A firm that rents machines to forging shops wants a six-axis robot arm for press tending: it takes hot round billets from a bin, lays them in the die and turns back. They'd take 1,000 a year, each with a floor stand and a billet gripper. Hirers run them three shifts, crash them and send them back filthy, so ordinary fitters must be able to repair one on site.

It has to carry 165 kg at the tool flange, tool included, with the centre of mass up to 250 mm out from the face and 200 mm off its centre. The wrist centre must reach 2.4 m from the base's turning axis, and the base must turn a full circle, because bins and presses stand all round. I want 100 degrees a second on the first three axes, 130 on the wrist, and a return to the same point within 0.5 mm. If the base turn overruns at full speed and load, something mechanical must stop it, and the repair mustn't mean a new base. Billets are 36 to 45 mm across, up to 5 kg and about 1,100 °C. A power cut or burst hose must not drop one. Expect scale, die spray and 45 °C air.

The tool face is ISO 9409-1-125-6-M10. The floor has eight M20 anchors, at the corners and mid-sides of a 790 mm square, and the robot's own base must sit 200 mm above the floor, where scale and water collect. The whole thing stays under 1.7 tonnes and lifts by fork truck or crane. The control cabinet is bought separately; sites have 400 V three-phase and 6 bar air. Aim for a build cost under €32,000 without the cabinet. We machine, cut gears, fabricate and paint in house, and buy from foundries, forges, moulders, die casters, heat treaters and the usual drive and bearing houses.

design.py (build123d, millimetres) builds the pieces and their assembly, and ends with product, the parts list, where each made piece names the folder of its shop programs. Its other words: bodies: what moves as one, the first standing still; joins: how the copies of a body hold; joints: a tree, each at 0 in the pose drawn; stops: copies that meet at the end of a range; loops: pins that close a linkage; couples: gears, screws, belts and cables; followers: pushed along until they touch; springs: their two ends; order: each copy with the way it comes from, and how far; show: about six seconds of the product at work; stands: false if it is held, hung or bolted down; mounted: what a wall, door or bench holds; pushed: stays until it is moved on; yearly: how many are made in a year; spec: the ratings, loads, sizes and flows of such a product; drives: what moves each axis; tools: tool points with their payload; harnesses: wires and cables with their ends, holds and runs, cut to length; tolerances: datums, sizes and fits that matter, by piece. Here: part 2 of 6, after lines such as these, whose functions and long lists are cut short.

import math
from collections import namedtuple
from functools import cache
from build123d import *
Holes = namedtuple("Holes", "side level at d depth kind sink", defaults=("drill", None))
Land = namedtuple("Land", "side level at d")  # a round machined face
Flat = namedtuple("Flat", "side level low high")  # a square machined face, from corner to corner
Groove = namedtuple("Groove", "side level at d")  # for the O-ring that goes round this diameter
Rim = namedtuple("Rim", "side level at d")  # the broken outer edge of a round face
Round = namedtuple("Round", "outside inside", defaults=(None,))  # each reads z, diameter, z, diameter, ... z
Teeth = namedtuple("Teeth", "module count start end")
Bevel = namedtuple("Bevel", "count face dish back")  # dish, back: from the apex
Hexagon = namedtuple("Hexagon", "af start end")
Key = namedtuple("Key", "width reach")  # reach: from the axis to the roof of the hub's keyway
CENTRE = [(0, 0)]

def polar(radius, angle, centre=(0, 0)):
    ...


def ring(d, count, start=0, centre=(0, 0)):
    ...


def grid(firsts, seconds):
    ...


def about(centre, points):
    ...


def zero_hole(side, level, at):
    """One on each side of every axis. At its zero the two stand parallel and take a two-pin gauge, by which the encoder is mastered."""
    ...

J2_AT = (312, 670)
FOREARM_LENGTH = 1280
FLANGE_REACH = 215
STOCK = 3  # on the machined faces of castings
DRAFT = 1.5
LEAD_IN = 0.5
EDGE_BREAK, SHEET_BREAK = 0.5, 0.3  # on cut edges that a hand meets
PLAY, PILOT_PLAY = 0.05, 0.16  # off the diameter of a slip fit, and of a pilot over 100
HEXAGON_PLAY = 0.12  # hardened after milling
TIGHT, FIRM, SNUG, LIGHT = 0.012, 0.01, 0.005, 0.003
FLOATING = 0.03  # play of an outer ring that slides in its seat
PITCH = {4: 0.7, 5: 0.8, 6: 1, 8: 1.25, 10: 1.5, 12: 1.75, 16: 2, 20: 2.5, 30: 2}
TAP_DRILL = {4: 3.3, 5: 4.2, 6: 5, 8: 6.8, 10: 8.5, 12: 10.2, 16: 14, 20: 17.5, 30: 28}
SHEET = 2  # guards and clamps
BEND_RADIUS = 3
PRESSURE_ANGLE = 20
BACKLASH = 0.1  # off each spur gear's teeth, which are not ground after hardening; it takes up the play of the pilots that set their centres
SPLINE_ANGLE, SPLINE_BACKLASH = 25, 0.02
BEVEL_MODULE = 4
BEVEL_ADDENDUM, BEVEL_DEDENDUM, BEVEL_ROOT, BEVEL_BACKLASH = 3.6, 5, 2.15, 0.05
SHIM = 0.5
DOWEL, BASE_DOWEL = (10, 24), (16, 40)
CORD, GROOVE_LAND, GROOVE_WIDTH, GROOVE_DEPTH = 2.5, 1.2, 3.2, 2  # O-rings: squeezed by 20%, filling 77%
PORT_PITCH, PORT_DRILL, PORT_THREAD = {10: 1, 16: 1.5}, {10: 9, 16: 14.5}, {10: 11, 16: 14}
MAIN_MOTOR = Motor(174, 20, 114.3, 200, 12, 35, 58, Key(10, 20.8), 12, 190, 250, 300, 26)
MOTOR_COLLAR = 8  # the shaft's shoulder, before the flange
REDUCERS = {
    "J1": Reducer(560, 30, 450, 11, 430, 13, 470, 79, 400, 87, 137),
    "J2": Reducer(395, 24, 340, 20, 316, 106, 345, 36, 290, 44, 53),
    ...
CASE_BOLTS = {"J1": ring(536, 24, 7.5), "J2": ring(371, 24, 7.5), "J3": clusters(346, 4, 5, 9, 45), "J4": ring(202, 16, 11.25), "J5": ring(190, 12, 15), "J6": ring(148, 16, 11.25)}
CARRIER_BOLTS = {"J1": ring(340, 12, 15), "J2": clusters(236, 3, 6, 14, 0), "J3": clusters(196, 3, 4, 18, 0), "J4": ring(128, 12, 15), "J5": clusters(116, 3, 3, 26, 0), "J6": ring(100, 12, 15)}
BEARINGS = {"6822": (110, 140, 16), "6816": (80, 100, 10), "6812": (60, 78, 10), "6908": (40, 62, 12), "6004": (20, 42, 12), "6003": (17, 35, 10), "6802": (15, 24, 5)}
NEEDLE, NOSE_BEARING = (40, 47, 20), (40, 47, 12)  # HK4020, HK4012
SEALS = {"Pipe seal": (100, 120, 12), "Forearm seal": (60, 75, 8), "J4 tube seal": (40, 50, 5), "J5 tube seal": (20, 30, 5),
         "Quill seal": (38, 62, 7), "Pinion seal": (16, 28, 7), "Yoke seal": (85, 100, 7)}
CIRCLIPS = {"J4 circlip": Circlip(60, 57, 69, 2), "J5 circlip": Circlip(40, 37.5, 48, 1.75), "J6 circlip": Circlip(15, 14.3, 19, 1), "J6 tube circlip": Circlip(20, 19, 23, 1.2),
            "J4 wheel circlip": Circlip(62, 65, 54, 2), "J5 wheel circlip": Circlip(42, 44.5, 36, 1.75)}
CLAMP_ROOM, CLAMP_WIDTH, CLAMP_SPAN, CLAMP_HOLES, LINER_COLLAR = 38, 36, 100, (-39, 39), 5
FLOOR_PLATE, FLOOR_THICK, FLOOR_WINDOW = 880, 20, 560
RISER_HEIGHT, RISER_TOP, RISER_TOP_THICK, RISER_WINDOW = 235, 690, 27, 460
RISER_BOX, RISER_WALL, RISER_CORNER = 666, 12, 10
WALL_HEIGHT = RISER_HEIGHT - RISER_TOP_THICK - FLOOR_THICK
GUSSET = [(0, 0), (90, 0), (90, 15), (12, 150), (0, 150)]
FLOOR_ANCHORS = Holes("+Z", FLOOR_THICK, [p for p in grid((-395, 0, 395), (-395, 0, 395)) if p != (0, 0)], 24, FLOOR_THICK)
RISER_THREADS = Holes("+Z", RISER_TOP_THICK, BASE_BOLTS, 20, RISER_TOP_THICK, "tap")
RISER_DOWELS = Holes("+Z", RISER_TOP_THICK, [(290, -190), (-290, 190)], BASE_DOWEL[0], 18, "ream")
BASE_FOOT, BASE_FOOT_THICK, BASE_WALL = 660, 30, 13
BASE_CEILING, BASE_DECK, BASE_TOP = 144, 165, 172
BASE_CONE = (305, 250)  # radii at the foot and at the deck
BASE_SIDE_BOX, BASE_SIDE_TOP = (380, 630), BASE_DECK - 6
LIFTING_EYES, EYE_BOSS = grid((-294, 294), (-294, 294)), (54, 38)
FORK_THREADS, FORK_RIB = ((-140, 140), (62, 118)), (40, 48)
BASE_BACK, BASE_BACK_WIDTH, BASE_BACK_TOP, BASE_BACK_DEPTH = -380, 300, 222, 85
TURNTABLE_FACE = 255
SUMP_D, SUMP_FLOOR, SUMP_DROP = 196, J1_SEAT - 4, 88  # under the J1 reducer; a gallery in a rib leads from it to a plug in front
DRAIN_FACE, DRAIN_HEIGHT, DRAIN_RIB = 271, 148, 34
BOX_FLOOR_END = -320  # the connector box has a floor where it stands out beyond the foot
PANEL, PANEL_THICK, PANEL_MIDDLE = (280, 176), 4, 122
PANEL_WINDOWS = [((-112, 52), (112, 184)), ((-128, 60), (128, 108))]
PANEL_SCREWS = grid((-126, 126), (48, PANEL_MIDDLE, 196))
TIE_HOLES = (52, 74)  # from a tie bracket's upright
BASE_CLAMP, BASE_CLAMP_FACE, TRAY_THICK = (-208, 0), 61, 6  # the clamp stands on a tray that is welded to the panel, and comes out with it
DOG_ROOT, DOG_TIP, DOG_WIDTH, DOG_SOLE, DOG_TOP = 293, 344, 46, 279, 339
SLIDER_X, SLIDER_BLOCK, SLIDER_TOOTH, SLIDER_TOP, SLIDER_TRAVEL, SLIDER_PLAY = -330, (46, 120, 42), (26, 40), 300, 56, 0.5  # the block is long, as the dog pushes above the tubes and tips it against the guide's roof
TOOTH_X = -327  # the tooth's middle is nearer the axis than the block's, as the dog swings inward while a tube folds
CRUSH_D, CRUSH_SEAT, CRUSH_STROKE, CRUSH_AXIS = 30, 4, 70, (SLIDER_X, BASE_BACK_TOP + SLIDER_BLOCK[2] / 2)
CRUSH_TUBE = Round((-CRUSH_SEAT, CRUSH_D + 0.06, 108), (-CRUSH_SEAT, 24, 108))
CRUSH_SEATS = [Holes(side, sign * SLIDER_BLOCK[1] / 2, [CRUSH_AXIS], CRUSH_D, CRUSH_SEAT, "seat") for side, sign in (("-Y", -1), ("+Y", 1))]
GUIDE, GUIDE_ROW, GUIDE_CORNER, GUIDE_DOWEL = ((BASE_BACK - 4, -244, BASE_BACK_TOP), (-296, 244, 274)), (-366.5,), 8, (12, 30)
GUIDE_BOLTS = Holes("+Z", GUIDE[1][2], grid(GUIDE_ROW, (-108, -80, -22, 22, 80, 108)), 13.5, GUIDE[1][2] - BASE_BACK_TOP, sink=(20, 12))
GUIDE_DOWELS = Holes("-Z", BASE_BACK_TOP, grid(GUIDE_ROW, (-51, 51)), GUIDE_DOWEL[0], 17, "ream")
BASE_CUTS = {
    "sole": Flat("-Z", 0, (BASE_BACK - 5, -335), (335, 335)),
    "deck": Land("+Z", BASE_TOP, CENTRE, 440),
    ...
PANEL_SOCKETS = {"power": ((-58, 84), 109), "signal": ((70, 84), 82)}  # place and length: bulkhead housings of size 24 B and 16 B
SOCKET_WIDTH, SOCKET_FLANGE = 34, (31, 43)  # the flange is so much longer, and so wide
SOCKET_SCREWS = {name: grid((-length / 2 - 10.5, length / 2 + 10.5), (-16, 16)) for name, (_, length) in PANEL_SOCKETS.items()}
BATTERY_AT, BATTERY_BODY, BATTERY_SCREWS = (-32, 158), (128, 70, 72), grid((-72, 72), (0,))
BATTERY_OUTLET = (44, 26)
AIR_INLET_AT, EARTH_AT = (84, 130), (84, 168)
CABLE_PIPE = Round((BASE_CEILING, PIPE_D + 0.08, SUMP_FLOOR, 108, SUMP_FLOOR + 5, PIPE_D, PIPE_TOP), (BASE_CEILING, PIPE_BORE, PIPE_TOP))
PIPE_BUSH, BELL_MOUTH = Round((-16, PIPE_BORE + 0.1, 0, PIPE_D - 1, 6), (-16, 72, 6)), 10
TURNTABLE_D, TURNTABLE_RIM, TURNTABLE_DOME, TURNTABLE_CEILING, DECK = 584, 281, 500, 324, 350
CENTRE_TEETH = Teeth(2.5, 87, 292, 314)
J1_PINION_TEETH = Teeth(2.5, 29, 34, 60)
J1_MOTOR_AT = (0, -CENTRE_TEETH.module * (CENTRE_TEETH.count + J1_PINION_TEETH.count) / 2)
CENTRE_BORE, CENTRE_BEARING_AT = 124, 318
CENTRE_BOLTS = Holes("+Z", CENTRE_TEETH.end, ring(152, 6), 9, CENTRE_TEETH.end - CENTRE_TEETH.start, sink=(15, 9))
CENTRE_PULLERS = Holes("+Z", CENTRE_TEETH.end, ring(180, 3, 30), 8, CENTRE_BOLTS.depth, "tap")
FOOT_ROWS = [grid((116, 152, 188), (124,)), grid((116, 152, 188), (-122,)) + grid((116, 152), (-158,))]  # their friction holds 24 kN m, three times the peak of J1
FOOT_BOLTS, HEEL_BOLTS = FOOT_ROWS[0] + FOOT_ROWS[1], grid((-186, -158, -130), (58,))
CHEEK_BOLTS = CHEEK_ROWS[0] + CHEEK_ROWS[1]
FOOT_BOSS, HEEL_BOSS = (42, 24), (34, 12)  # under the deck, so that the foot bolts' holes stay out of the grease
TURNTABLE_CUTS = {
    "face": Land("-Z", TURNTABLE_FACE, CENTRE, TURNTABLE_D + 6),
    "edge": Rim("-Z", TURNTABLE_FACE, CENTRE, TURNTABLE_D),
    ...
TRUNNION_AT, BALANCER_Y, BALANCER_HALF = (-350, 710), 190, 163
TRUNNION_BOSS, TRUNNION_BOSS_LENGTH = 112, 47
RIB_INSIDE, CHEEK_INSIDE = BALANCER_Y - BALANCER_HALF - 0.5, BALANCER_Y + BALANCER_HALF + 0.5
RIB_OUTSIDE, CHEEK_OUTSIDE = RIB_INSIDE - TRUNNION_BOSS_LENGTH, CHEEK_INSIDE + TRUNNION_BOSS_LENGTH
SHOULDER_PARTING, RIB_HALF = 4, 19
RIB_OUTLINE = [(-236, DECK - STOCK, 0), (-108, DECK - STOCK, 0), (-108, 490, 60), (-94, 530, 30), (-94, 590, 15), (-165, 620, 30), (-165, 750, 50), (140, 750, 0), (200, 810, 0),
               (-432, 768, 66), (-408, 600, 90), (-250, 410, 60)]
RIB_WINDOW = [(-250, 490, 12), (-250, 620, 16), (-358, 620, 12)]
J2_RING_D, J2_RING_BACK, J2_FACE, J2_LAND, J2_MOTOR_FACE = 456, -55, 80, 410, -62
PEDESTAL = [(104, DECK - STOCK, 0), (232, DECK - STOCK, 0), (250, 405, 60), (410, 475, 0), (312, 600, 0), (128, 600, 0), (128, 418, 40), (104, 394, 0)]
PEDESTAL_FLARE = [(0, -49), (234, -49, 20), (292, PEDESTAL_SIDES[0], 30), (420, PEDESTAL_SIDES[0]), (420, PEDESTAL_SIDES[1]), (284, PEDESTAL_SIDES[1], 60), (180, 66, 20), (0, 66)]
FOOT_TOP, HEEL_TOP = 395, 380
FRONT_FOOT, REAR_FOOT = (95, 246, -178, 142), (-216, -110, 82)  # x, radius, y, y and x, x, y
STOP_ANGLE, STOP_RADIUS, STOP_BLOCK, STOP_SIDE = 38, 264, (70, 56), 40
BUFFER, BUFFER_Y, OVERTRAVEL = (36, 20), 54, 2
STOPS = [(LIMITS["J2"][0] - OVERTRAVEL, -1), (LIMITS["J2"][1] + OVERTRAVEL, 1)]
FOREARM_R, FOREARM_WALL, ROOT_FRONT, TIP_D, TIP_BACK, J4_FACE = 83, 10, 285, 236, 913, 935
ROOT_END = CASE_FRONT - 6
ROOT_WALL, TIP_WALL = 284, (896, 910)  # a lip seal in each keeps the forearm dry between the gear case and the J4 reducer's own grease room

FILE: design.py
STRAPS, STRAP, STRAP_ANGLE, HOSE_RADIUS, HOSE_BORE = (650, 820), (10, 1.5), 35, 91.5, 14
# Drive tubes: a ground seat for wheel, bearing and seal, a circlip before the bearing, the wheel's key (width, height, length) in a closed
# keyway, and a splined socket in front. The splines enter one after the other, J4 first, while the wheels are still free to turn.
# Each wheel is pressed on (grip), and that fit alone carries three times its peak torque or more. Along the tube the J4 and J5 wheels are locked
# by a dog-point screw that stands in a hole of the tube's wall, and the J6 wheel by a second circlip.
Tube = namedtuple("Tube", "d bore start end seat fit grip seat_end bearing_at bearing circlip key screw spline seal")
TUBES = {
    "J4": Tube(60.3, 48.3, 226, 918, 60, TIGHT, 0.045, ROOT_WALL, ROOT_END, "6812", "J4 circlip", (8, 5, 25), 238, Teeth(1, 50, 0, 30), "J4 tube seal"),
    "J5": Tube(41, 29, 179.5, 1126, 40, SNUG, 0.035, 234, 209, "6908", "J5 circlip", (8, 5, 25), 190, Teeth(1, 32, 0, 23), "J5 tube seal"),
    "J6": Tube(21, 12, 134, 1088, 20, SNUG, 0.03, 187, 164, "6004", "J6 tube circlip", (6, 4, 22), None, Teeth(0.5, 26, 0, 17), None),
}
WHEEL_NOSE = {"J4": (67.5, 8), "J5": (48, 12), "J6": (26.5, 8)}
KEY_RISE = 1.8  # of a key over its seat
SPLINE_NOSE, SOCKET_MOUTH = 3, 1.5  # a plain nose leads each spline into the cone of its socket
CHIP_ROOM = 6  # a groove behind each socket's teeth, deeper than their roots, that the broach runs out into
TIP_TRACK = 898  # the J4 tube is ground from here on, for the tip's seal
TUBE_PLUG = (TUBES["J6"].bore + 0.09, 5)
STEADY_RING = Round((1050, TUBES["J5"].bore - 0.6, 1065), (1050, TUBES["J6"].d - 0.09, 1065))  # keeps the J6 tube in the middle until its spline is in

# ---------------------------------------------------------------- wrist: the origin is the wrist centre
J4_SEAT = J4_FACE + REDUCERS["J4"].face - FOREARM_LENGTH
WRIST_BACK, WRIST_RING_D, WRIST_RING_FRONT = J4_SEAT - 3, 216, -236
WRIST_SEAM = (-246, 99)  # place and floor of the groove round the ring
NECK_ROWS = [(-240, 90, 90), (-205, 74, 69), (-170, 66, 56), (-130, 62, 50), (-80, 61, 49), (-20, 58, 49)]  # x, half width, half height
J5_FACE, J5_FLANGE_D, BULB_R = 66, 210, 60
J5_SEAT = J5_FACE + REDUCERS["J5"].face
GEAR_FLOOR, GEAR_ROOM_IN, GEAR_CASE_IN, GEAR_CASE_OUT, GEAR_CASE_R, GEAR_ROOM_R, WRIST_COVER = -86, -92, -66, -124, 70, 59, 8
YOKE_SEAL_AT, SEAL_TRACK_END = -74.5, -65
CARRIER_SEAL, QUILL_RING, QUILL_GROOVE = 150, 75, 222  # O-rings that close the J4 reducer's grease room, the first also those of J2 and J3
NECK_PAD = [(-208, 72), (-146, 54)]
GASKET, GASKET_R = 0.5, (GEAR_ROOM_R - 1, GEAR_CASE_R + 0.5)  # oil-proof gasket paper
CROSS_TEETH = Teeth(2, 54, 98.5, 112)
CROSS_CENTRES = CROSS_TEETH.module * CROSS_TEETH.count
J6_FACE, J6_HOUSING_D, YOKE_BOSS_R = 156, 192, 37
J6_SEAT = J6_FACE + REDUCERS["J6"].face
PLATE_IN, PLATE_OUT, PLATE_D, PLATE_HALF = J5_SEAT - 3, 122, 216, 80
BRIDGE_AT = (111, 50)
PLATE_BOLTS, PLATE_DOWELS = grid((134,), (-63, -21, 21, 63)), grid((134,), (-42, 42))  # together 3600 N m about J5
SMALL_BEVEL, LARGE_BEVEL = Bevel(12, 9, 21, 30), Bevel(18, 10, 32.5, 42)
QUILL_SEAT = 238
QUILL = Round((56, 72, 208, 82 - PLAY, QUILL_SEAT, 102, QUILL_SEAT + 8), (56, 62 - TIGHT, 68, 56, 113, 62 - TIGHT, 138, 64, QUILL_SEAT + 8))
QUILL_SCREWS = Holes("+Z", QUILL_SEAT + 8, ring(92, 4, 45), 5.5, 8)
CARTRIDGE_END = 92
CARTRIDGE = Round((34, 58 - PLAY, -GEAR_FLOOR, 85, CARTRIDGE_END), (34, 42 - LIGHT, 46, 37, 80, 42 - LIGHT, CARTRIDGE_END))
CARTRIDGE_SCREWS = Holes("+Z", CARTRIDGE_END, ring(69, 4, 45), 5.5, 6)
SPACER = Round((46, 25, 80), (46, 20.2, 80))
CROSS_SHAFT = Round((SMALL_BEVEL.back, 25, 34 - SHIM, 20 + FIRM, 108, 16, 121))
CROSS_HEXAGON, CROSS_RELIEF, FINE_PITCH = Hexagon(17, CARTRIDGE_END - 1, 108), (13.7, 3), 1.5  # the hexagon begins under the bearing, so the nut clamps gear and bearings with any shim
J5_TAIL, J6_TAIL = (tube.spline._replace(start=FOREARM_LENGTH - tube.end, end=FOREARM_LENGTH - tube.end + tube.spline.end) for tube in (TUBES["J5"], TUBES["J6"]))
J5_END = J5_TAIL.end + SPLINE_NOSE
# Both pinions step down toward their tails, so that no bearing is pressed over a seal's track.
J5_PINION = Round((LARGE_BEVEL.back, 46, 56 - SHIM, 40 + SNUG, 130.5, SEALS["Quill seal"][0], 140, 34 - PLAY, J5_TAIL.end, 29, J5_END),
                  (LARGE_BEVEL.dish, 35 - SNUG, 44, SEALS["Pinion seal"][1], 52, 21, J5_END - 5, 24 - SNUG, J5_END))
J6_PINION = Round((SMALL_BEVEL.back, 21, 34 - SHIM, 17 + SNUG, 44.5, SEALS["Pinion seal"][0], J5_END - 7, 15 + SNUG, 184, 14 - PLAY, J6_TAIL.end, 11.5, J6_TAIL.end + SPLINE_NOSE))
PINION_RELIEFS = {"J5": [(39.5, 70, 41)], "J6": []}  # between two seats of one size
PINION_SHIMS = {"J5": 125, "J6": J5_END}  # the second shim, behind the rear bearing
PINION_CIRCLIPS = {joint: z + SHIM for joint, z in PINION_SHIMS.items()}
SHIMS = {"J5 shim": (40, 48), "J6 shim": (17, 22), "J6 tail shim": (15, 17.5), "Cross shim": (20, 26)}
BEVEL_WHEELS = {"J5": (LARGE_BEVEL, Round((LARGE_BEVEL.back, 40, 52), (LARGE_BEVEL.dish, 24, 52)), Key(8, 15.3)),
                "J6": (SMALL_BEVEL, Round((SMALL_BEVEL.back, 28, 38), (SMALL_BEVEL.dish, 15, 38)), Key(5, 9.8))}
COVER_BOLTS = [polar(64.5, a) for a in (110, 180, 250)] + [polar(64.5, a, (CROSS_CENTRES, 0)) for a in (-70, 0, 70)] + grid((CROSS_CENTRES / 2,), (-64.5, 64.5))
COVER_SEAM = (44, 1)  # place and depth
WRIST_CUTS = {
    "back": Land("-X", WRIST_BACK, CENTRE, WRIST_RING_D + 4),
    "face": Land("+Y", J5_FACE, CENTRE, J5_FLANGE_D + 4),
    "boss": Land("-Y", GEAR_FLOOR, CENTRE, 98),
    "pilot": Holes("-X", WRIST_BACK, CENTRE, REDUCERS["J4"].carrier, 3, "seat"),
    "seal": Groove("-X", J4_SEAT, CENTRE, CARRIER_SEAL),
    "recess": Holes("-X", J4_SEAT, CENTRE, 104, -QUILL_SEAT - J4_SEAT, "seat"),
    "quill": Holes("-X", -QUILL_SEAT, CENTRE, 82, 34, "seat"),
    "reducer": Holes("+Y", J5_FACE, CENTRE, REDUCERS["J5"].pilot, 12, "seat"),
    "cartridge": Holes("-Y", GEAR_FLOOR, CENTRE, 58, 54, "seat"),
    "carrier": Holes("-X", J4_SEAT, CARRIER_BOLTS["J4"], 10, 20, "tap"),
    "quill screws": Holes("-X", -QUILL_SEAT, QUILL_SCREWS.at, 5, 10, "tap"),
    "case": Holes("+Y", J5_FACE, CASE_BOLTS["J5"], 8, 14, "tap"),
    "cartridge screws": Holes("-Y", GEAR_FLOOR, CARTRIDGE_SCREWS.at, 5, 12, "tap"),
    "grease": Holes("-Z", 1 - BULB_R, [(0, -14)], 10, 15, "port"),  # outlet of the J5 gears
    "J4 grease": Holes("-Z", -WRIST_RING_D / 2, [(-266, 0)], 10, 56, "port"),  # outlet of the J4 reducer
    "J4 zero": zero_hole("+Z", WRIST_RING_D / 2, (-272, 0)),
    "J5 zero": zero_hole("+Z", J5_FLANGE_D / 2, (0, 56)),
    "tooling": Holes("+Y", J5_FACE, [polar(95, a) for a in (-120, -60, 60, 120)], 13, 30),
}
YOKE_CUTS = {
    "rim": Flat("-Y", GEAR_CASE_OUT, (-GEAR_CASE_R - 2, -GEAR_CASE_R - 2), (CROSS_CENTRES + GEAR_CASE_R + 2, GEAR_CASE_R + 2)),
    "side": Flat("+Y", PLATE_IN, (105, -PLATE_HALF - 4), (J6_FACE + 8, PLATE_HALF + 4)),
    "face": Holes("+X", J6_FACE + 24, CENTRE, REDUCERS["J6"].d + 3, 24, "seat"),
    "reducer": Holes("+X", J6_FACE, CENTRE, REDUCERS["J6"].pilot, 10, "seat"),
    "bearing well": Holes("-Y", GEAR_ROOM_IN, CENTRE, 108, GEAR_FLOOR - GEAR_ROOM_IN, "seat"),
    "cartridge well": Holes("-Y", GEAR_ROOM_IN, [(CROSS_CENTRES, 0)], 87, GEAR_FLOOR - GEAR_ROOM_IN, "seat"),
    "bearing": Holes("-Y", GEAR_FLOOR, CENTRE, BEARINGS["6816"][1] + FLOATING, GEAR_CASE_IN - GEAR_FLOOR, "seat"),  # G7, right through: the reducer locates the yoke, and this bearing floats
    "cartridge": Holes("-Y", GEAR_FLOOR, [(CROSS_CENTRES, 0)], 58, 74, "seat"),
    "cartridge screws": Holes("-Y", GEAR_FLOOR, about((CROSS_CENTRES, 0), CARTRIDGE_SCREWS.at), 5, 12, "tap"),
    "cover": Holes("-Y", GEAR_CASE_OUT, COVER_BOLTS, 5, 11, "tap"),
    "case": Holes("+X", J6_FACE, CASE_BOLTS["J6"], 6, 11, "tap"),
    "plate": Holes("+Y", PLATE_IN, PLATE_BOLTS, 12, 21, "tap"),
    "dowels": Holes("+Y", PLATE_IN, PLATE_DOWELS, DOWEL[0], 12, "ream"),
    "grease": Holes("-Z", -J6_HOUSING_D / 2, [(146, 0)], 10, 43, "port"),  # outlet of the J6 gears
    "zero": zero_hole("+Z", J6_HOUSING_D / 2, (149, 0)),
}
PLATE_CUTS = {
    "face": Flat("-Y", PLATE_IN, (-112, -112), (J6_FACE + 4, 112)),
    "pilot": Holes("-Y", PLATE_IN, CENTRE, REDUCERS["J5"].carrier, 3, "seat"),
    "carrier": Holes("+Y", PLATE_OUT, CARRIER_BOLTS["J5"], 11, PLATE_OUT - J5_SEAT, sink=(18, 10)),
    "dowels": Holes("-Y", PLATE_IN, PLATE_DOWELS, DOWEL[0], 14, "ream"),
    "yoke": Holes("+Y", PLATE_OUT, PLATE_BOLTS, 13.5, PLATE_OUT - PLATE_IN),
    "zero": zero_hole("+Z", PLATE_D / 2 - 0.5, (0, 106)),
}
WRIST_COVER_CUTS = {
    "screws": Holes("+Z", WRIST_COVER, COVER_BOLTS, 5.5, WRIST_COVER),
    "grease": Holes("+Z", WRIST_COVER, [(0, -34), (0, 34), (CROSS_CENTRES + 30, 12)], 10, WRIST_COVER, "port"),
}
# Tool face to ISO 9409-1-125-6-M10: pilot 160 h8, bore 80 H7, six M10 and two dowel holes 10 H7 on 125.
FLANGE_THICK = FLANGE_REACH - J6_SEAT
TOOL_FLANGE = Round((-FLANGE_THICK - 3, 160, 0), (-FLANGE_THICK - 3, REDUCERS["J6"].carrier, -FLANGE_THICK, 80, 0))
TOOL_BOLTS, TOOL_DOWELS = ring(125, 6), ring(125, 2, 30)
FLANGE_CUTS = {
    "tool": Holes("+Z", 0, TOOL_BOLTS, 10, FLANGE_THICK, "tap"),
    "dowels": Holes("+Z", 0, TOOL_DOWELS, DOWEL[0], 12, "ream"),
    "carrier": Holes("+Z", 0, CARRIER_BOLTS["J6"], 9, FLANGE_THICK, sink=(14, 9)),
    "zero": zero_hole("+Y", TOOL_FLANGE.outside[1] / 2, (0, -10)),
}

# ---------------------------------------------------------------- gripper: z leaves the tool face
BEAM_AT, BEAM_THICK = 135, 15  # the adapter's neck keeps the gripper clear of the forearm up to the stops of J5
ADAPTER = Round((-6, 80 - PLAY, 0, 150, 18, 96, BEAM_AT), (-6, 40, BEAM_AT))
ADAPTER_CUTS = {
    "flange": Holes("+Z", 18, TOOL_BOLTS, 11, 18),
    "dowel": Holes("-Z", 0, TOOL_DOWELS[:1], DOWEL[0], 18, "ream"),
    "beam": Holes("+Z", BEAM_AT, ring(68, 4, 45), 12, 24, "tap"),
}
JAW_LINE, JAW_STROKE = 188, 50  # the fingers stand 66 to 16 apart
BEAM = [(-135, -60, 20), (70, -60, 20), (175, 70, 10), (175, 135, 5), (-50, 135, 10), (-50, 222, 5), (-135, 222, 5)]
CYLINDER_PLATE, CYLINDER_PLATE_THICK = ((-28, 82), (175, 224)), 28
RAIL_SPAN, RAIL_WIDTH, RAIL_HEIGHT, RAIL_WAIST = (-26, 120), 23, 22, 16.6
CARRIAGE_AT, CARRIAGE, CARRIAGE_GAP, CARRIAGE_HOLES = 72, (84, 48, 40), 5.5, grid((-17.5, 17.5), (-17.5, 17.5))
SLIDE_FACE, SLIDE_BACK, SLIDE_END, SLIDE_THICK = 28, 44, 101, 13
SLIDE_TOP = BEAM_AT + CARRIAGE[2]
# Compact cylinder to ISO 21287, 32 x 50.
CYLINDER_AXIS, CYLINDER_SQUARE, CYLINDER_LENGTH, CYLINDER_ROD, CYLINDER_HOLES = (JAW_LINE, BEAM_AT + 85), 47, 44 + JAW_STROKE, (12, 7), grid((-16.25, 16.25), (-16.25, 16.25))
CYLINDER_FRONT = SLIDE_BACK + CYLINDER_ROD[1]
CYLINDER_BACK = CYLINDER_FRONT + CYLINDER_LENGTH
POST, POST_THICK = ((JAW_LINE - 25, BEAM_AT), (JAW_LINE + 25, CYLINDER_AXIS[1] + 31)), 20
SHIELD = ((34, 96), (CYLINDER_BACK + POST_THICK, JAW_LINE + 27))  # bright sheet between the hot billet and the cylinder with its hoses
POST_CUTS = {
    "cylinder": Holes("+X", CYLINDER_BACK + POST_THICK, about(CYLINDER_AXIS, CYLINDER_HOLES), 6.6, POST_THICK),
    "plate": Holes("-Z", BEAM_AT, grid((CYLINDER_BACK + POST_THICK / 2,), (JAW_LINE - 14, JAW_LINE + 14)), 8, 14, "tap"),
    "shield": Holes("+Z", POST[1][1], grid((CYLINDER_BACK + POST_THICK / 2,), (JAW_LINE - 7, JAW_LINE + 7)), 5, 10, "tap"),
}
CYLINDER_PLATE_CUTS = {
    "beam": Holes("-Z", BEAM_AT - CYLINDER_PLATE_THICK, grid((5, 155), (95, 120)), 11, CYLINDER_PLATE_THICK, sink=(18, 8)),
    "post": Holes("-Z", BEAM_AT - CYLINDER_PLATE_THICK, POST_CUTS["plate"].at, 9, CYLINDER_PLATE_THICK, sink=(15, 9)),
    "rail": Holes("-Z", BEAM_AT - CYLINDER_PLATE_THICK, grid((-13, 47, 107), (JAW_LINE,)), 6.6, CYLINDER_PLATE_THICK, sink=(11, 7)),
}
JAW_BLOCK = ((-130, JAW_LINE - 30, BEAM_AT + BEAM_THICK), (-70, JAW_LINE + 30, BEAM_AT + BEAM_THICK + 70))
FINGER_THICK, FINGER_WIDTH, FINGER_LENGTH, FINGER_TOP = 16, 40, 231, BEAM_AT + 36
FINGER_HOLES = Holes("+Z", FINGER_THICK, grid((12, 34), (0,)), 9, FINGER_THICK, sink=(15, 8))
# Place and depth of the groove and of the tip's lead-in. Billets of 32 to 50 touch the groove's flanks 8 to 12.5 from its middle, with the fingers 19 to 40 apart
FINGER_VEES, VEE_ANGLE = [(FINGER_LENGTH - 26, 9), (FINGER_LENGTH, 4)], 120
JAW_BLOCK_CUTS = {
    "beam": Holes("-Z", JAW_BLOCK[0][2], grid((-110,), (JAW_LINE - 16, JAW_LINE + 16)), 10, 23, "tap"),
    "finger": Holes("+X", JAW_BLOCK[1][0], [(JAW_LINE, FINGER_TOP + s) for s, _ in FINGER_HOLES.at], 8, 15, "tap"),
}
SLIDE_CUTS = {
    "carriage": Holes("-Z", SLIDE_TOP, about((CARRIAGE_AT, JAW_LINE), CARRIAGE_HOLES), 6.6, SLIDE_THICK),
    "upper finger": Holes("-X", SLIDE_FACE, JAW_BLOCK_CUTS["finger"].at[:1], 8, 14, "tap"),
    "lower finger": Holes("-X", SLIDE_FACE, JAW_BLOCK_CUTS["finger"].at[1:], 8, SLIDE_BACK - SLIDE_FACE, "tap"),
    "rod": Holes("-X", SLIDE_FACE, [CYLINDER_AXIS], 9, SLIDE_BACK - SLIDE_FACE, sink=(15, 8.5)),
}
HOSE_EYE, HOSE_TIE = (-42, -48), (85, 20)  # for cable ties
BEAM_HOLES = [
    Holes("+Z", BEAM_THICK, [HOSE_EYE, *about(HOSE_TIE, grid((-14, 14), (0,)))], 11, BEAM_THICK),
    Holes("+Z", BEAM_THICK, ADAPTER_CUTS["beam"].at, 13.5, BEAM_THICK),
    Holes("+Z", BEAM_THICK, JAW_BLOCK_CUTS["beam"].at, 11, BEAM_THICK),
    Holes("+Z", BEAM_THICK, CYLINDER_PLATE_CUTS["beam"].at, 10, BEAM_THICK, "tap"),
]


# ================================================================ features that many pieces use
LOW = (Align.CENTER, Align.CENTER, Align.MIN)
HIGH = (Align.CENTER, Align.CENTER, Align.MAX)
CUT = Mode.SUBTRACT


def point(axis, level, at=(0, 0)):
    return Vector({"X": (level, *at), "Y": (at[0], level, at[1]), "Z": (*at, level)}[axis[-1]])


def way(side):
    return point(side, -1 if side[0] == "-" else 1)


def plane(axis, level):
    """The sketch plane across an axis; its coordinates are the two other ones, in order."""
    return {"X": Plane.YZ.offset(level), "Y": Plane.XZ.offset(-level), "Z": Plane.XY.offset(level)}[axis[-1]]


def facing(side, level, at=(0, 0)):
    """A place whose z points toward that side."""
    return Location(Plane(point(side, level, at), x_dir=(0, 1, 0) if side[-1] == "X" else (1, 0, 0), z_dir=way(side)))


def mouths(holes):
    return [facing(holes.side, holes.level, at) for at in holes.at]


def outline(corners):
    """A polygon from corners (a, b) or (a, b, radius)."""
    turn = sum(p[0] * q[1] - q[0] * p[1] for p, q in zip(corners, [*corners[1:], corners[0]]))
    with BuildSketch(mode=Mode.PRIVATE) as sketch:
        Polygon(*[c[:2] for c in (corners if turn > 0 else corners[::-1])], align=None)
        for a, b, *radius in corners:
            if radius and radius[0]:
                fillet(sketch.vertices().sort_by_distance((a, b, 0))[0], radius[0])
    return sketch.sketch


def oblong(low, high, radius=0):
    return outline([(low[0], low[1], radius), (high[0], low[1], radius), (high[0], high[1], radius), (low[0], high[1], radius)])


def disc(d, at=(0, 0)):
    with BuildSketch(mode=Mode.PRIVATE) as sketch:
        with Locations(at):
            Circle(d / 2)
    return sketch.sketch


def prism(sketch, axis, start, end, mode=Mode.ADD):
    extrude(plane(axis, start) * sketch, amount=abs(end - start), dir=point(axis, end - start).normalized(), mode=mode)


def drafted(sketch, axis, parting, *ends, edge=0, draft=DRAFT):
    """A cast block that narrows from the parting to each end, where its edge is rounded."""
    blocks = []
    for end in ends:
        with BuildPart(mode=Mode.PRIVATE) as block:
            extrude(sketch, amount=abs(end - parting), taper=draft)
            if edge:
                fillet(block.faces().sort_by(Axis.Z)[-1].edges(), edge)
        upward = (end > parting) != (axis == "Y")
        blocks.append(plane(axis, parting) * (block.part if upward else block.part.mirror(Plane.XY)))
    return blocks[0].fuse(*blocks[1:]) if blocks[1:] else blocks[0]


def spun(corners, axis="Z", at=(0, 0), mode=Mode.ADD):
    """Revolves a half section, given as (radius, level) or (radius, level, corner radius)."""
    across = Vector(0, 1, 0) if axis == "X" else Vector(1, 0, 0)
    section = Plane(point(axis, 0, at), x_dir=across, z_dir=across.cross(way(axis)))
    revolve(section * outline(corners), Axis(point(axis, 0, at), way(axis)), mode=mode)


def pin(d, axis, start, end, at=(0, 0), mode=Mode.ADD):
    prism(disc(d, at), axis, start, end, mode)


def contour(steps, inside=False):
    """Corners (radius, z) of a stepped shaft or bore, with a lead-in at each end and shoulder; a low step is all lead-in."""
    sign, radii, corners = -1 if inside else 1, [d / 2 for d in steps[1::2]], []
    for k, r in enumerate(radii):
        for z, along, beside in ((steps[2 * k], 1, radii[k - 1:k] if k else []), (steps[2 * k + 2], -1, radii[k + 1:k + 2])):
            step = sign * (r - beside[0]) if beside else math.inf
            if step > 2 * LEAD_IN:
                corners += [(r - sign * LEAD_IN, z), (r, z + along * LEAD_IN)][::along]
            else:
                corners.append((r, z + along * max(step, 0)))
    return corners


def turned(shape):
    inner = contour(shape.inside, True) if shape.inside else [(0, shape.outside[0]), (0, shape.outside[-1])]
    spun(contour(shape.outside) + inner[::-1])


def groove(d, start, width):
    spun([(d / 2, start), (d, start), (d, start + width), (d / 2, start + width)], mode=CUT)


def circlip_groove(name, start):
    """Floor, start and width of the groove on a shaft; in a bore, the groove ends at this place."""
    clip = CIRCLIPS[name]
    return clip.groove, start - (clip.thick + 0.1) * (clip.groove > clip.d), clip.thick + 0.1


def sector(inner, outer, start, end):
    with BuildSketch(mode=Mode.PRIVATE) as sketch:
        with BuildLine():
            arcs = [CenterArc((0, 0), r, start, end - start) for r in (outer, inner)]
            Line(arcs[0] @ 0, arcs[1] @ 0)
            Line(arcs[0] @ 1, arcs[1] @ 1)
        make_face()
    return sketch.sketch


def hole_section(holes):
    """Half section of a hole whose mouth is at z = 0. A tapped one is drilled two pitches deeper."""
    r, floor, over = holes.d / 2, -holes.depth, 0.5
    if holes.kind == "tap":
        core = TAP_DRILL[holes.d] / 2
        wall = [(r, over), (r, floor), (core, floor), (core, floor - 2 * PITCH[holes.d])]
    elif holes.kind == "port":
        core, thread = PORT_DRILL[holes.d] / 2, PORT_THREAD[holes.d]
        wall = [(r, STOCK), (r, -thread), (core, -thread), (core, floor - 4)]
    elif holes.kind == "seat":
        wall = [(r + LEAD_IN, 0), (r, -LEAD_IN), (r, floor)]
    elif holes.sink:
        wall = [(holes.sink[0] / 2, 2 * STOCK), (holes.sink[0] / 2, -holes.sink[1]), (r, -holes.sink[1]), (r, floor)]
    else:
        wall = [(r, over), (r, floor)]
    return [(0, wall[0][1]), *wall, (0, wall[-1][1])]


def hole_cutter(holes):
    with BuildPart(mode=Mode.PRIVATE) as cutter:
        spun(hole_section(holes))
    return cutter.part


def groove_radii(d):
    return round(d) / 2 + GROOVE_LAND, round(d) / 2 + GROOVE_LAND + GROOVE_WIDTH


def machine(*cuts):
    """Takes the stock off faces, breaks their edges, and makes grooves and holes."""
    for cut in cuts:
        clear = cut.level + (3 * STOCK if cut.side[0] == "+" else -3 * STOCK)
        if isinstance(cut, Flat):
            prism(oblong(cut.low, cut.high), cut.side, cut.level, clear, CUT)
        elif isinstance(cut, Land):
            pin(cut.d, cut.side, cut.level, clear, cut.at[0], CUT)
        elif isinstance(cut, Rim):
            inner, low = cut.d / 2 - EDGE_BREAK, cut.level - math.copysign(STOCK, clear - cut.level)
            spun([(inner, cut.level), (inner + STOCK, cut.level), (inner + STOCK, low)], cut.side[1], cut.at[0], CUT)
        elif isinstance(cut, Groove):
            (inner, outer), floor = groove_radii(cut.d), cut.level - math.copysign(GROOVE_DEPTH, clear - cut.level)
            spun([(inner, cut.level), (outer, cut.level), (outer, floor), (inner, floor)], cut.side[1], cut.at[0], CUT)
        else:
            cutter = hole_cutter(cut)
            add([mouth * cutter for mouth in mouths(cut)], mode=CUT)


def involute(base, radius):
    angle = math.acos(min(base / radius, 1))
    return math.degrees(math.tan(angle) - angle)


def half_tooth(teeth, r, angle, backlash):
    """Half the angle that an involute tooth takes up at this radius."""
    pitch = teeth.module * teeth.count / 2
    base = pitch * math.cos(math.radians(angle))
    return 90 / teeth.count - math.degrees(backlash / 2 / pitch) + involute(base, pitch) - involute(base, r)

def spur_outline(teeth, angle, backlash):
    """Involute teeth, the first on +x."""
    pitch = teeth.module * teeth.count / 2
    base, tip, root = pitch * math.cos(math.radians(angle)), pitch + teeth.module, pitch - 1.25 * teeth.module
    foot = max(base, root + 0.3 * teeth.module)
    flank = [(r, half_tooth(teeth, r, angle, backlash)) for r in (foot, (foot + tip) / 2, tip)]
    heel = flank[0][1] + math.degrees(0.15 * teeth.module / root)
    with BuildSketch(mode=Mode.PRIVATE) as sketch:
        with BuildLine():
            with BuildLine(mode=Mode.PRIVATE) as tooth:
                up = ThreePointArc(*[polar(r, -a) for r, a in flank])
                down = ThreePointArc(*[polar(r, a) for r, a in flank])
                Line(up @ 1, down @ 1)
                Line(polar(root, -heel), up @ 0)
                Polyline(down @ 0, polar(root, heel), polar(root, 360 / teeth.count - heel))
            add([edge.rotate(Axis.Z, 360 * k / teeth.count) for k in range(teeth.count) for edge in tooth.edges()])
        make_face()
    return sketch.sketch


def tip_diameter(teeth):
    return teeth.module * (teeth.count + 2)


def spur_teeth(teeth, angle=PRESSURE_ANGLE, backlash=BACKLASH):
    """Cuts the teeth into a turned blank."""
    with BuildSketch(mode=Mode.PRIVATE) as gaps:
        Circle(tip_diameter(teeth) / 2 + 1)
        add(spur_outline(teeth, angle, backlash), mode=CUT)
    prism(gaps.sketch, "Z", teeth.start, teeth.end, CUT)


def spline_diameter(spline, modules):
    """So many modules over the pitch diameter: the shaft's tips are at 2, the socket's at -1."""
    return spline.module * (spline.count + modules)


def spline_neck(spline):
    """Floor, start and width of the groove that the hob runs out into."""
    width = 5 + 6 * spline.module
    return spline_diameter(spline, -3), spline.start - width, width


def socket_corners(spline):
    """The broached outline of a splined socket."""
    flank = [(r, half_tooth(spline, r, SPLINE_ANGLE, -SPLINE_BACKLASH)) for r in (spline_diameter(spline, k) / 2 for k in (-1.2, 0.6, 2.4))]
    return [polar(r, 360 * k / spline.count - side * a) for k in range(spline.count) for side in (1, -1) for r, a in flank[::side]]


def hexagon(af):
    return outline([polar(af / math.sqrt(3), 60 * k) for k in range(6)])


def flats(shape):
    """Mills a hexagon on a shaft."""
    with BuildSketch(mode=Mode.PRIVATE) as waste:
        Circle(shape.af)
        add(hexagon(shape.af - HEXAGON_PLAY), mode=CUT)
    prism(waste.sketch, "Z", shape.start, shape.end, CUT)


def cone_distance(bevel):
    return BEVEL_MODULE * bevel.count / math.sqrt(2)


def on_cone(bevel, height, scale=1.0):
    """(radius, z) of a point of a mitre gear's back cone, so high over the pitch line; the apex is the origin."""
    return scale * (cone_distance(bevel) + height) / math.sqrt(2), scale * (cone_distance(bevel) - height) / math.sqrt(2)


def bevel_blank(bevel):
    """The head's half section, from the floor of its dish over the tips to its back."""
    toe = on_cone(bevel, BEVEL_ADDENDUM, 1 - bevel.face / cone_distance(bevel))
    heel = on_cone(bevel, BEVEL_ADDENDUM)
    return [(sum(toe) - bevel.dish, bevel.dish), toe, heel, (sum(heel) - bevel.back, bevel.back)]


def bevel_flank(bevel):
    """Three points (half width of the gap, height) of a flank, on the back cone."""
    pitch = cone_distance(bevel)
    base = pitch * math.cos(math.radians(PRESSURE_ANGLE))
    half = math.degrees((math.pi * BEVEL_MODULE / 2 + BEVEL_BACKLASH) / 2 / pitch) - involute(base, pitch)
    return [polar(r, half + involute(base, r), (-pitch, 0))[::-1] for r in (pitch - 1.8, pitch + 1, pitch + BEVEL_ADDENDUM + 0.8)]


def bevel_teeth(bevel):
    """Straight teeth, the first on +x: each gap tapers toward the apex."""
    flank, foot = bevel_flank(bevel), BEVEL_ROOT - BEVEL_DEDENDUM
    with BuildPart(mode=Mode.PRIVATE) as gap:
        for size in (0.93 - bevel.face / cone_distance(bevel), 1.05):
            r, z = on_cone(bevel, 0, size)
            with BuildSketch(Plane((r, 0, z), x_dir=(0, 1, 0), z_dir=(-1, 0, -1))):
                with BuildLine():
                    for side in (size, -size):
                        ThreePointArc(*[(side * w, size * h) for w, h in flank])
                        Line((side * BEVEL_ROOT, size * foot), (side * flank[0][0], size * flank[0][1]))
                    ThreePointArc((size * BEVEL_ROOT, size * foot), (0, -size * BEVEL_DEDENDUM), (-size * BEVEL_ROOT, size * foot))
                    Line(*[(side * flank[2][0], size * flank[2][1]) for side in (size, -size)])
                make_face()
        loft(ruled=True)
    add([gap.part.rotate(Axis.Z, 360 * (k + 0.5) / bevel.count) for k in range(bevel.count)], mode=CUT)


def bevel_gear(bevel, shaft):
    inner = contour(shaft.inside, True) if shaft.inside else [(0, bevel.dish), (0, shaft.outside[-1])]
    spun(bevel_blank(bevel) + [(shaft.outside[1] / 2, bevel.back)] + contour(shaft.outside)[2:] + inner[::-1])
    bevel_teeth(bevel)


def keyway(key, start, end):
    prism(oblong((0, -key.width / 2), (key.reach, key.width / 2)), "Z", start, end, CUT)


def folded(points, thick=SHEET, radius=BEND_RADIUS):
    """The section of a bent sheet, from the corners of its middle line."""
    left, right = [], []
    for k, p in enumerate(points):
        ways = [(Vector(b) - Vector(a)).normalized() for a, b in zip(points, points[1:])][max(k - 1, 0):k + 1]
        mitre = (ways[0] + ways[-1]).rotate(Axis.Z, 90) * (thick / 2 / (1 + ways[0].dot(ways[-1])))
        turn = ways[0].cross(ways[-1]).Z
        radii = (0, 0) if len(ways) == 1 else (radius, radius + thick) if turn > 0 else (radius + thick, radius)
        left.append((p[0] + mitre.X, p[1] + mitre.Y, radii[0]))
        right.append((p[0] - mitre.X, p[1] - mitre.Y, radii[1]))
    return outline(left + right[::-1])


# ================================================================ riser
def make_floor_plate():
    with BuildPart() as plate:
        with BuildSketch():
            RectangleRounded(FLOOR_PLATE, FLOOR_PLATE, RISER_CORNER)
            RectangleRounded(FLOOR_WINDOW, FLOOR_WINDOW, 40, mode=CUT)
        extrude(amount=FLOOR_THICK)
        chamfer(plate.faces().sort_by(Axis.Z)[-1].outer_wire().edges(), EDGE_BREAK)
        machine(FLOOR_ANCHORS)
    return plate.part


def make_riser_wall():
    with BuildPart() as wall:
        prism(oblong((-RISER_BOX / 2, 0), (RISER_BOX / 2 - RISER_WALL, WALL_HEIGHT)), "Z", 0, RISER_WALL)
    return wall.part


def make_gusset():
    with BuildPart() as gusset:
        prism(outline(GUSSET), "Z", 0, RISER_WALL)
    return gusset.part


def make_riser_top():
    with BuildPart() as plate:
        with BuildSketch():
            RectangleRounded(RISER_TOP, RISER_TOP, RISER_CORNER)
            Circle(RISER_WINDOW / 2, mode=CUT)
        extrude(amount=RISER_TOP_THICK)
        chamfer([edge for face in plate.faces().filter_by(Plane.XY) for edge in face.outer_wire().edges()], EDGE_BREAK)
        machine(RISER_THREADS, RISER_DOWELS)
    return plate.part


# ================================================================ base
@cache
def base_body():
    """A bell on a square foot, with a fork pad on each side and the connector box behind."""
    foot, (length, width), back = BASE_FOOT / 2, BASE_SIDE_BOX, BASE_BACK - 10
    with BuildPart() as base:
        add(drafted(oblong((-foot, -foot), (foot, foot), 30), "Z", -STOCK, BASE_FOOT_THICK, edge=5))
        spun([(0, 10), (BASE_CONE[0] + 8, 10), (BASE_CONE[1], BASE_DECK, 10), (218, BASE_DECK, 3), (215, BASE_TOP + STOCK), (0, BASE_TOP + STOCK)])
        fillet(base.edges(Select.NEW), 8)
        add(drafted(oblong((-length / 2, -width / 2), (length / 2, width / 2), 22), "Z", 10, BASE_SIDE_TOP, edge=10))
        fillet(base.edges(Select.NEW), 10)
        add(drafted(oblong((back + 30, 8 - BASE_BACK_WIDTH / 2), (-150, BASE_BACK_WIDTH / 2 - 8), 20), "Z", 10, BASE_DECK - 4, edge=10))
        add(drafted(oblong((back, -BASE_BACK_WIDTH / 2), (BASE_BACK + BASE_BACK_DEPTH, BASE_BACK_WIDTH / 2), 14), "Z", -STOCK, BASE_BACK_TOP + STOCK, edge=8, draft=1))
        add(drafted(oblong((DRAIN_FACE - 45, -DRAIN_RIB / 2 - 4), (DRAIN_FACE + 1.5, DRAIN_RIB / 2 + 4), 7), "Z", DRAIN_HEIGHT - 60, BASE_DECK - 1, edge=3))
        add([drafted(disc(EYE_BOSS[0], at), "Z", BASE_FOOT_THICK - 1, EYE_BOSS[1], edge=2, draft=8) for at in LIFTING_EYES])
    return base.part


@cache
def base_room():
    """The hollow, the window of the connector panel, and the flat round it."""
    length, width = BASE_SIDE_BOX
    with BuildPart() as room:
        spun([(0, -STOCK), (BASE_CONE[0] - 5, -STOCK), (BASE_CONE[1] - 6, BASE_CEILING, 12), (47, BASE_CEILING), (44, 220), (0, 220)])
        add(drafted(oblong((BASE_WALL - length / 2, BASE_WALL - width / 2), (length / 2 - BASE_WALL, width / 2 - BASE_WALL), 16), "Z", -STOCK, BASE_CEILING - 2, edge=8))
        add(drafted(oblong((BOX_FLOOR_END, -124), (-160, 124), 16), "Z", -STOCK, BASE_CEILING - 5, edge=8))
        add(drafted(oblong((BASE_BACK + 16, -132), (BASE_BACK + BASE_BACK_DEPTH - BASE_WALL, 132), 16), "Z", BASE_WALL, BASE_BACK_TOP - 34, edge=8))
        for window in PANEL_WINDOWS:
            prism(oblong(*window, 10), "X", BASE_BACK - 5, BASE_BACK + 36)
        add(drafted(oblong((SUMP_DROP - 24, -DRAIN_RIB / 2), (DRAIN_FACE, DRAIN_RIB / 2), 8), "Z", BASE_CEILING + 1, DRAIN_HEIGHT - 16, edge=3, draft=5), mode=CUT)
        for x, y in grid(FORK_THREADS[0], (-width / 2, width / 2)):
            rib = oblong((x - FORK_RIB[0] / 2, y - FORK_RIB[1]), (x + FORK_RIB[0] / 2, y + FORK_RIB[1]), 12)
            add(drafted(rib, "Z", BASE_CEILING + 1, FORK_THREADS[1][0] - 20, edge=6, draft=1), mode=CUT)
        prism(outline([(BASE_BACK, -STOCK), (BASE_BACK, BASE_BACK_TOP + STOCK), (BASE_BACK - 40, BASE_BACK_TOP + STOCK), (BASE_BACK - 48, -STOCK)]), "Y", -BASE_BACK_WIDTH / 2, BASE_BACK_WIDTH / 2)
    return room.part


def make_base():
    with BuildPart() as base:
        add(base_body())
        add(base_room(), mode=CUT)
        machine(*BASE_CUTS.values())
    return base.part


PANEL_HOLES = [
    Holes("+Z", PANEL_THICK, PANEL_SCREWS, 6.6, PANEL_THICK),
    Holes("+Z", PANEL_THICK, [AIR_INLET_AT], 16.5, PANEL_THICK),
    Holes("+Z", PANEL_THICK, [p for name, (at, _) in PANEL_SOCKETS.items() for p in about(at, SOCKET_SCREWS[name])] + about(BATTERY_AT, BATTERY_SCREWS), 4, PANEL_THICK, "tap"),
    Holes("+Z", PANEL_THICK, [EARTH_AT], 5, PANEL_THICK, "tap"),
]


def make_connector_panel():
    with BuildPart() as panel:
        with BuildSketch():
            with Locations((0, PANEL_MIDDLE)):
                RectangleRounded(*PANEL, 8)
            for at, length in PANEL_SOCKETS.values():
                with Locations(at):
                    RectangleRounded(length + 1, SOCKET_WIDTH + 1, 2, mode=CUT)
            with Locations(BATTERY_AT):
                RectangleRounded(BATTERY_OUTLET[0] + 2, BATTERY_OUTLET[1] + 2, 2, mode=CUT)
        extrude(amount=PANEL_THICK)
        machine(*PANEL_HOLES)
    return panel.part


def make_cable_pipe():
    with BuildPart() as pipe:
        turned(CABLE_PIPE)
    return pipe.part


@cache
def make_pipe_bush():
    with BuildPart() as bush:
        start, bore, end = PIPE_BUSH.inside
        spun([*contour(PIPE_BUSH.outside), (bore / 2, end, BELL_MOUTH), (bore / 2, start + LEAD_IN), (bore / 2 + LEAD_IN, start)])
    return bush.part


TRAY_THREADS = Holes("+Z", TRAY_THICK, about(BASE_CLAMP, grid((0,), CLAMP_HOLES)), 6, TRAY_THICK, "tap")


def make_clamp_tray():
    half, front = CLAMP_SPAN / 2 + 2, BASE_CLAMP[0] + CLAMP_WIDTH / 2 + LINER_COLLAR
    with BuildPart() as tray:
        prism(outline([(BASE_BACK, -half), (front, -half, 4), (front, half, 4), (BASE_BACK, half)]), "Z", 0, TRAY_THICK)
        machine(TRAY_THREADS)
    return tray.part


def slider_corners(width, length, middle=SLIDER_X):
    return (middle - width / 2, -length / 2), (middle + width / 2, length / 2)


SLIDER_BACK = BASE_BACK_TOP + SLIDER_BLOCK[2]
GUIDE_SOLE = Flat("-Z", BASE_BACK_TOP, GUIDE[0][:2], GUIDE[1][:2])
GUIDE_POCKET = Flat("-Z", SLIDER_BACK + SLIDER_PLAY, *slider_corners(SLIDER_BLOCK[0] + SLIDER_PLAY, SLIDER_BLOCK[1] + 2 * (CRUSH_TUBE.outside[-1] + SLIDER_TRAVEL)))
GUIDE_SLOT = Flat("-Z", GUIDE[1][2] + 1, *slider_corners(SLIDER_TOOTH[0] + 2, SLIDER_TOOTH[1] + 2 * (SLIDER_TRAVEL + CRUSH_STROKE + GUIDE_CORNER), TOOTH_X))


@cache
def guide_body():
    low, high = GUIDE
    return drafted(oblong(low[:2], high[:2], 8), "Z", low[2] - STOCK, high[2], edge=3, draft=1)


@cache
def guide_room():
    pocket = oblong([v + STOCK for v in GUIDE_POCKET.low], [v - STOCK for v in GUIDE_POCKET.high], GUIDE_CORNER)
    return drafted(pocket, "Z", BASE_BACK_TOP - STOCK, GUIDE_POCKET.level - STOCK, edge=3)


def make_stop_guide():
    with BuildPart() as guide:
        add(guide_body())
        add(guide_room(), mode=CUT)
        for room in (GUIDE_POCKET, GUIDE_SLOT):
            prism(oblong(room.low, room.high, GUIDE_CORNER), "Z", BASE_BACK_TOP, room.level, CUT)
        machine(GUIDE_SOLE, GUIDE_BOLTS, GUIDE_DOWELS)
    return guide.part


def slider_outline(sizes, middle=SLIDER_X):
    return oblong(*slider_corners(*sizes[:2], middle), 2)


def make_stop_slider():
    with BuildPart() as slider:
        prism(slider_outline(SLIDER_BLOCK), "Z", BASE_BACK_TOP, SLIDER_BACK)
        prism(slider_outline(SLIDER_TOOTH, TOOTH_X), "Z", SLIDER_BACK, SLIDER_TOP)
        machine(*CRUSH_SEATS)
    return slider.part


@cache
def make_crush_tube():
    with BuildPart() as tube:
        turned(CRUSH_TUBE)
    return tube.part


TIE_THICK, TIE_WIDTH = 3, 24
TIE_SECTION = [(TIE_HOLES[1] + 12, TIE_THICK / 2), (TIE_THICK / 2, TIE_THICK / 2), (TIE_THICK / 2, 85)]
TIE_SCREWS = Holes("+Z", TIE_THICK, grid(TIE_HOLES, (0,)), 6.6, TIE_THICK)
TIE_EYE = Holes("+X", TIE_THICK, [(0, 54)], 10, TIE_THICK)


def make_tie_bracket():
    with BuildPart() as bracket:
        prism(folded(TIE_SECTION, TIE_THICK), "Y", -TIE_WIDTH / 2, TIE_WIDTH / 2)
        machine(TIE_SCREWS, TIE_EYE)
    return bracket.part


# ================================================================ J1
@cache
def turntable_body():
    low, top, dome = TURNTABLE_FACE - STOCK, DECK + STOCK, TURNTABLE_DOME / 2
    with BuildPart() as table:
        spun([(0, low), (TURNTABLE_D / 2, low), (TURNTABLE_D / 2 - 1, TURNTABLE_RIM, 4), (dome, TURNTABLE_RIM, 6), (dome - 3, top, 8), (0, top)])
        add(drafted(oblong((dome - 15, -DOG_WIDTH / 2), (DOG_TIP, DOG_WIDTH / 2), 6), "Z", low, DOG_TOP, edge=4, draft=1))
        fillet([edge for edge in table.edges(Select.NEW) if edge.center().Z > low + 1], 3)
    return table.part


@cache
def turntable_room():
    low, r = TURNTABLE_FACE - STOCK, REDUCERS["J1"].pilot / 2 - STOCK
    with BuildPart() as room:
        spun([(0, low), (r, low), (r - 3, TURNTABLE_CEILING, 5), (85, TURNTABLE_CEILING, 4), (80, CENTRE_BEARING_AT), (55, CENTRE_BEARING_AT), (53, DECK + 45), (0, DECK + 45)])
        spun([(0, 300), (54, 300), (52, DECK + 45), (0, DECK + 45)], at=J1_MOTOR_AT)
        for row, (width, drop) in [*[(row, FOOT_BOSS) for row in FOOT_ROWS], (HEEL_BOLTS, HEEL_BOSS), (CHEEK_BOLTS, HEEL_BOSS)]:
            (xs, ys), half = zip(*row), width / 2
            add(drafted(oblong((min(xs) - half, min(ys) - half), (max(xs) + half, max(ys) + half), 14), "Z", TURNTABLE_CEILING, TURNTABLE_CEILING - drop, edge=3, draft=5), mode=CUT)
    return room.part


def make_turntable():
    with BuildPart() as table:
        add(turntable_body())
        add(turntable_room(), mode=CUT)
        prism(oblong((DOG_ROOT, -DOG_WIDTH), (DOG_TIP, DOG_WIDTH)), "Z", TURNTABLE_FACE - STOCK, DOG_SOLE, CUT)
        machine(*TURNTABLE_CUTS.values())
    return table.part


CENTRE_GEAR = Round((CENTRE_TEETH.start, tip_diameter(CENTRE_TEETH) - PLAY, CENTRE_TEETH.end), (CENTRE_TEETH.start, CENTRE_BORE, CENTRE_TEETH.end))


def make_centre_gear():
    with BuildPart() as gear:
        turned(CENTRE_GEAR)
        spur_teeth(CENTRE_TEETH)
        machine(CENTRE_BOLTS, CENTRE_PULLERS)
    return gear.part


def pinion_blank(motor, teeth, nose=0):
    """A sleeve that stands on the shoulder of the motor's shaft; z = 0 is the motor's flange. Washer and screw lie inside the nose."""
    outside, bore = (MOTOR_COLLAR, motor.shaft + 17, teeth.start, tip_diameter(teeth) - PLAY, teeth.end), (MOTOR_COLLAR, motor.shaft, teeth.end)
    return Round((*outside, NOSE_BEARING[0] - 0.02, teeth.end + nose), (*bore, motor.shaft + 5, teeth.end + nose)) if nose else Round(outside, bore)


def pinion(motor, teeth, nose=0):
    with BuildPart() as gear:
        turned(pinion_blank(motor, teeth, nose))
        spur_teeth(teeth)
        keyway(motor.key, MOTOR_COLLAR, teeth.end + nose)
    return gear.part


def make_j1_pinion():
    return pinion(MAIN_MOTOR, J1_PINION_TEETH)


# ================================================================ shoulder
def stop_place(angle, side):
    """In the shoulder's xz: where the arm's stop block ends at that angle of J2; +x runs on, away from the block."""
    return Pos(*J2_AT) * Rot(0, 0, -angle - STOP_ANGLE) * Pos(side * STOP_BLOCK[0] / 2, STOP_RADIUS) * Rot(0, 0, 90 - 90 * side)


def buffer_seat(angle, side):
    """On the drafted face of a stop lug; z points at the arm's stop block."""
    place = stop_place(angle, side)
    foot, toward = (place * Pos(BUFFER[1], 0)).position, place.position - (place * Pos(1, 0)).position
    return Location(Plane((foot.X, SHOULDER_PARTING, foot.Y), x_dir=(0, 1, 0), z_dir=(toward.X, 0, toward.Y))) * Rot(0, 1, 0) * Pos(BUFFER_Y - SHOULDER_PARTING, 0, 0)


def trunnion_boss(start, end):
    r = TRUNNION_BOSS / 2
    spun([(0, start - STOCK), (r - 2, start - STOCK), (r, (start + end) / 2), (r - 2, end + STOCK), (0, end + STOCK)], "Y", TRUNNION_AT)


@cache
def shoulder_body():
    """The J2 housing on its pedestal, and the right cheek, which arches over the cable pipe."""
    r, mid, sole = J2_RING_D / 2, SHOULDER_PARTING, DECK - STOCK
    with BuildPart() as body:
        spun([(0, J2_MOTOR_FACE - STOCK), (127, J2_MOTOR_FACE - STOCK), (130, J2_RING_BACK, 3), (r - 1.5, J2_RING_BACK, 4), (r, mid),
              (r - 2, J2_FACE - 4, 8), (J2_LAND / 2 - 2, J2_FACE - 4, 3), (J2_LAND / 2 - 5, J2_FACE + STOCK), (0, J2_FACE + STOCK)], "Y", J2_AT)
        add(drafted(outline(RIB_OUTLINE), "Y", mid, mid - RIB_HALF, mid + RIB_HALF, edge=5))
        fillet(body.edges(Select.NEW), 4)
        with BuildPart() as pedestal:
            add(drafted(outline(PEDESTAL), "Y", mid, mid - 110, mid + 110))
            spun(PEDESTAL_FLARE, "Y", J2_AT, Mode.INTERSECT)
            fillet([edge for edge in pedestal.edges(Select.NEW) if edge.center().Z > DECK], 6)
        with BuildPart():
            add(drafted(oblong((FRONT_FOOT[0], sole - 3), (FRONT_FOOT[1] + 20, FOOT_TOP + STOCK + 3), 7), "Y", mid, *FRONT_FOOT[2:]))
            pin(2 * FRONT_FOOT[1], "Z", sole - 10, FOOT_TOP + 10, (0, mid), Mode.INTERSECT)
        add(drafted(oblong((REAR_FOOT[0], sole - 2), (REAR_FOOT[1], HEEL_TOP + STOCK), 7), "Y", mid, REAR_FOOT[2]))
        trunnion_boss(RIB_OUTSIDE, RIB_INSIDE)
        fillet(body.edges(Select.NEW), 4)
        for angle, side in STOPS:
            lug = outline([(BUFFER[1], -60 * side, 0), (BUFFER[1] + 60, -70 * side, 0), (BUFFER[1] + 24, 22 * side, 8), (BUFFER[1], 22 * side, 4)])
            add(drafted(stop_place(angle, side) * lug, "Y", mid, J2_FACE - 6, draft=1))
        for side in (-1, 1):
            add(drafted(outline(RIB_WINDOW), "Y", mid + side * (RIB_HALF + 1), mid, draft=4), mode=CUT)
    return body.part
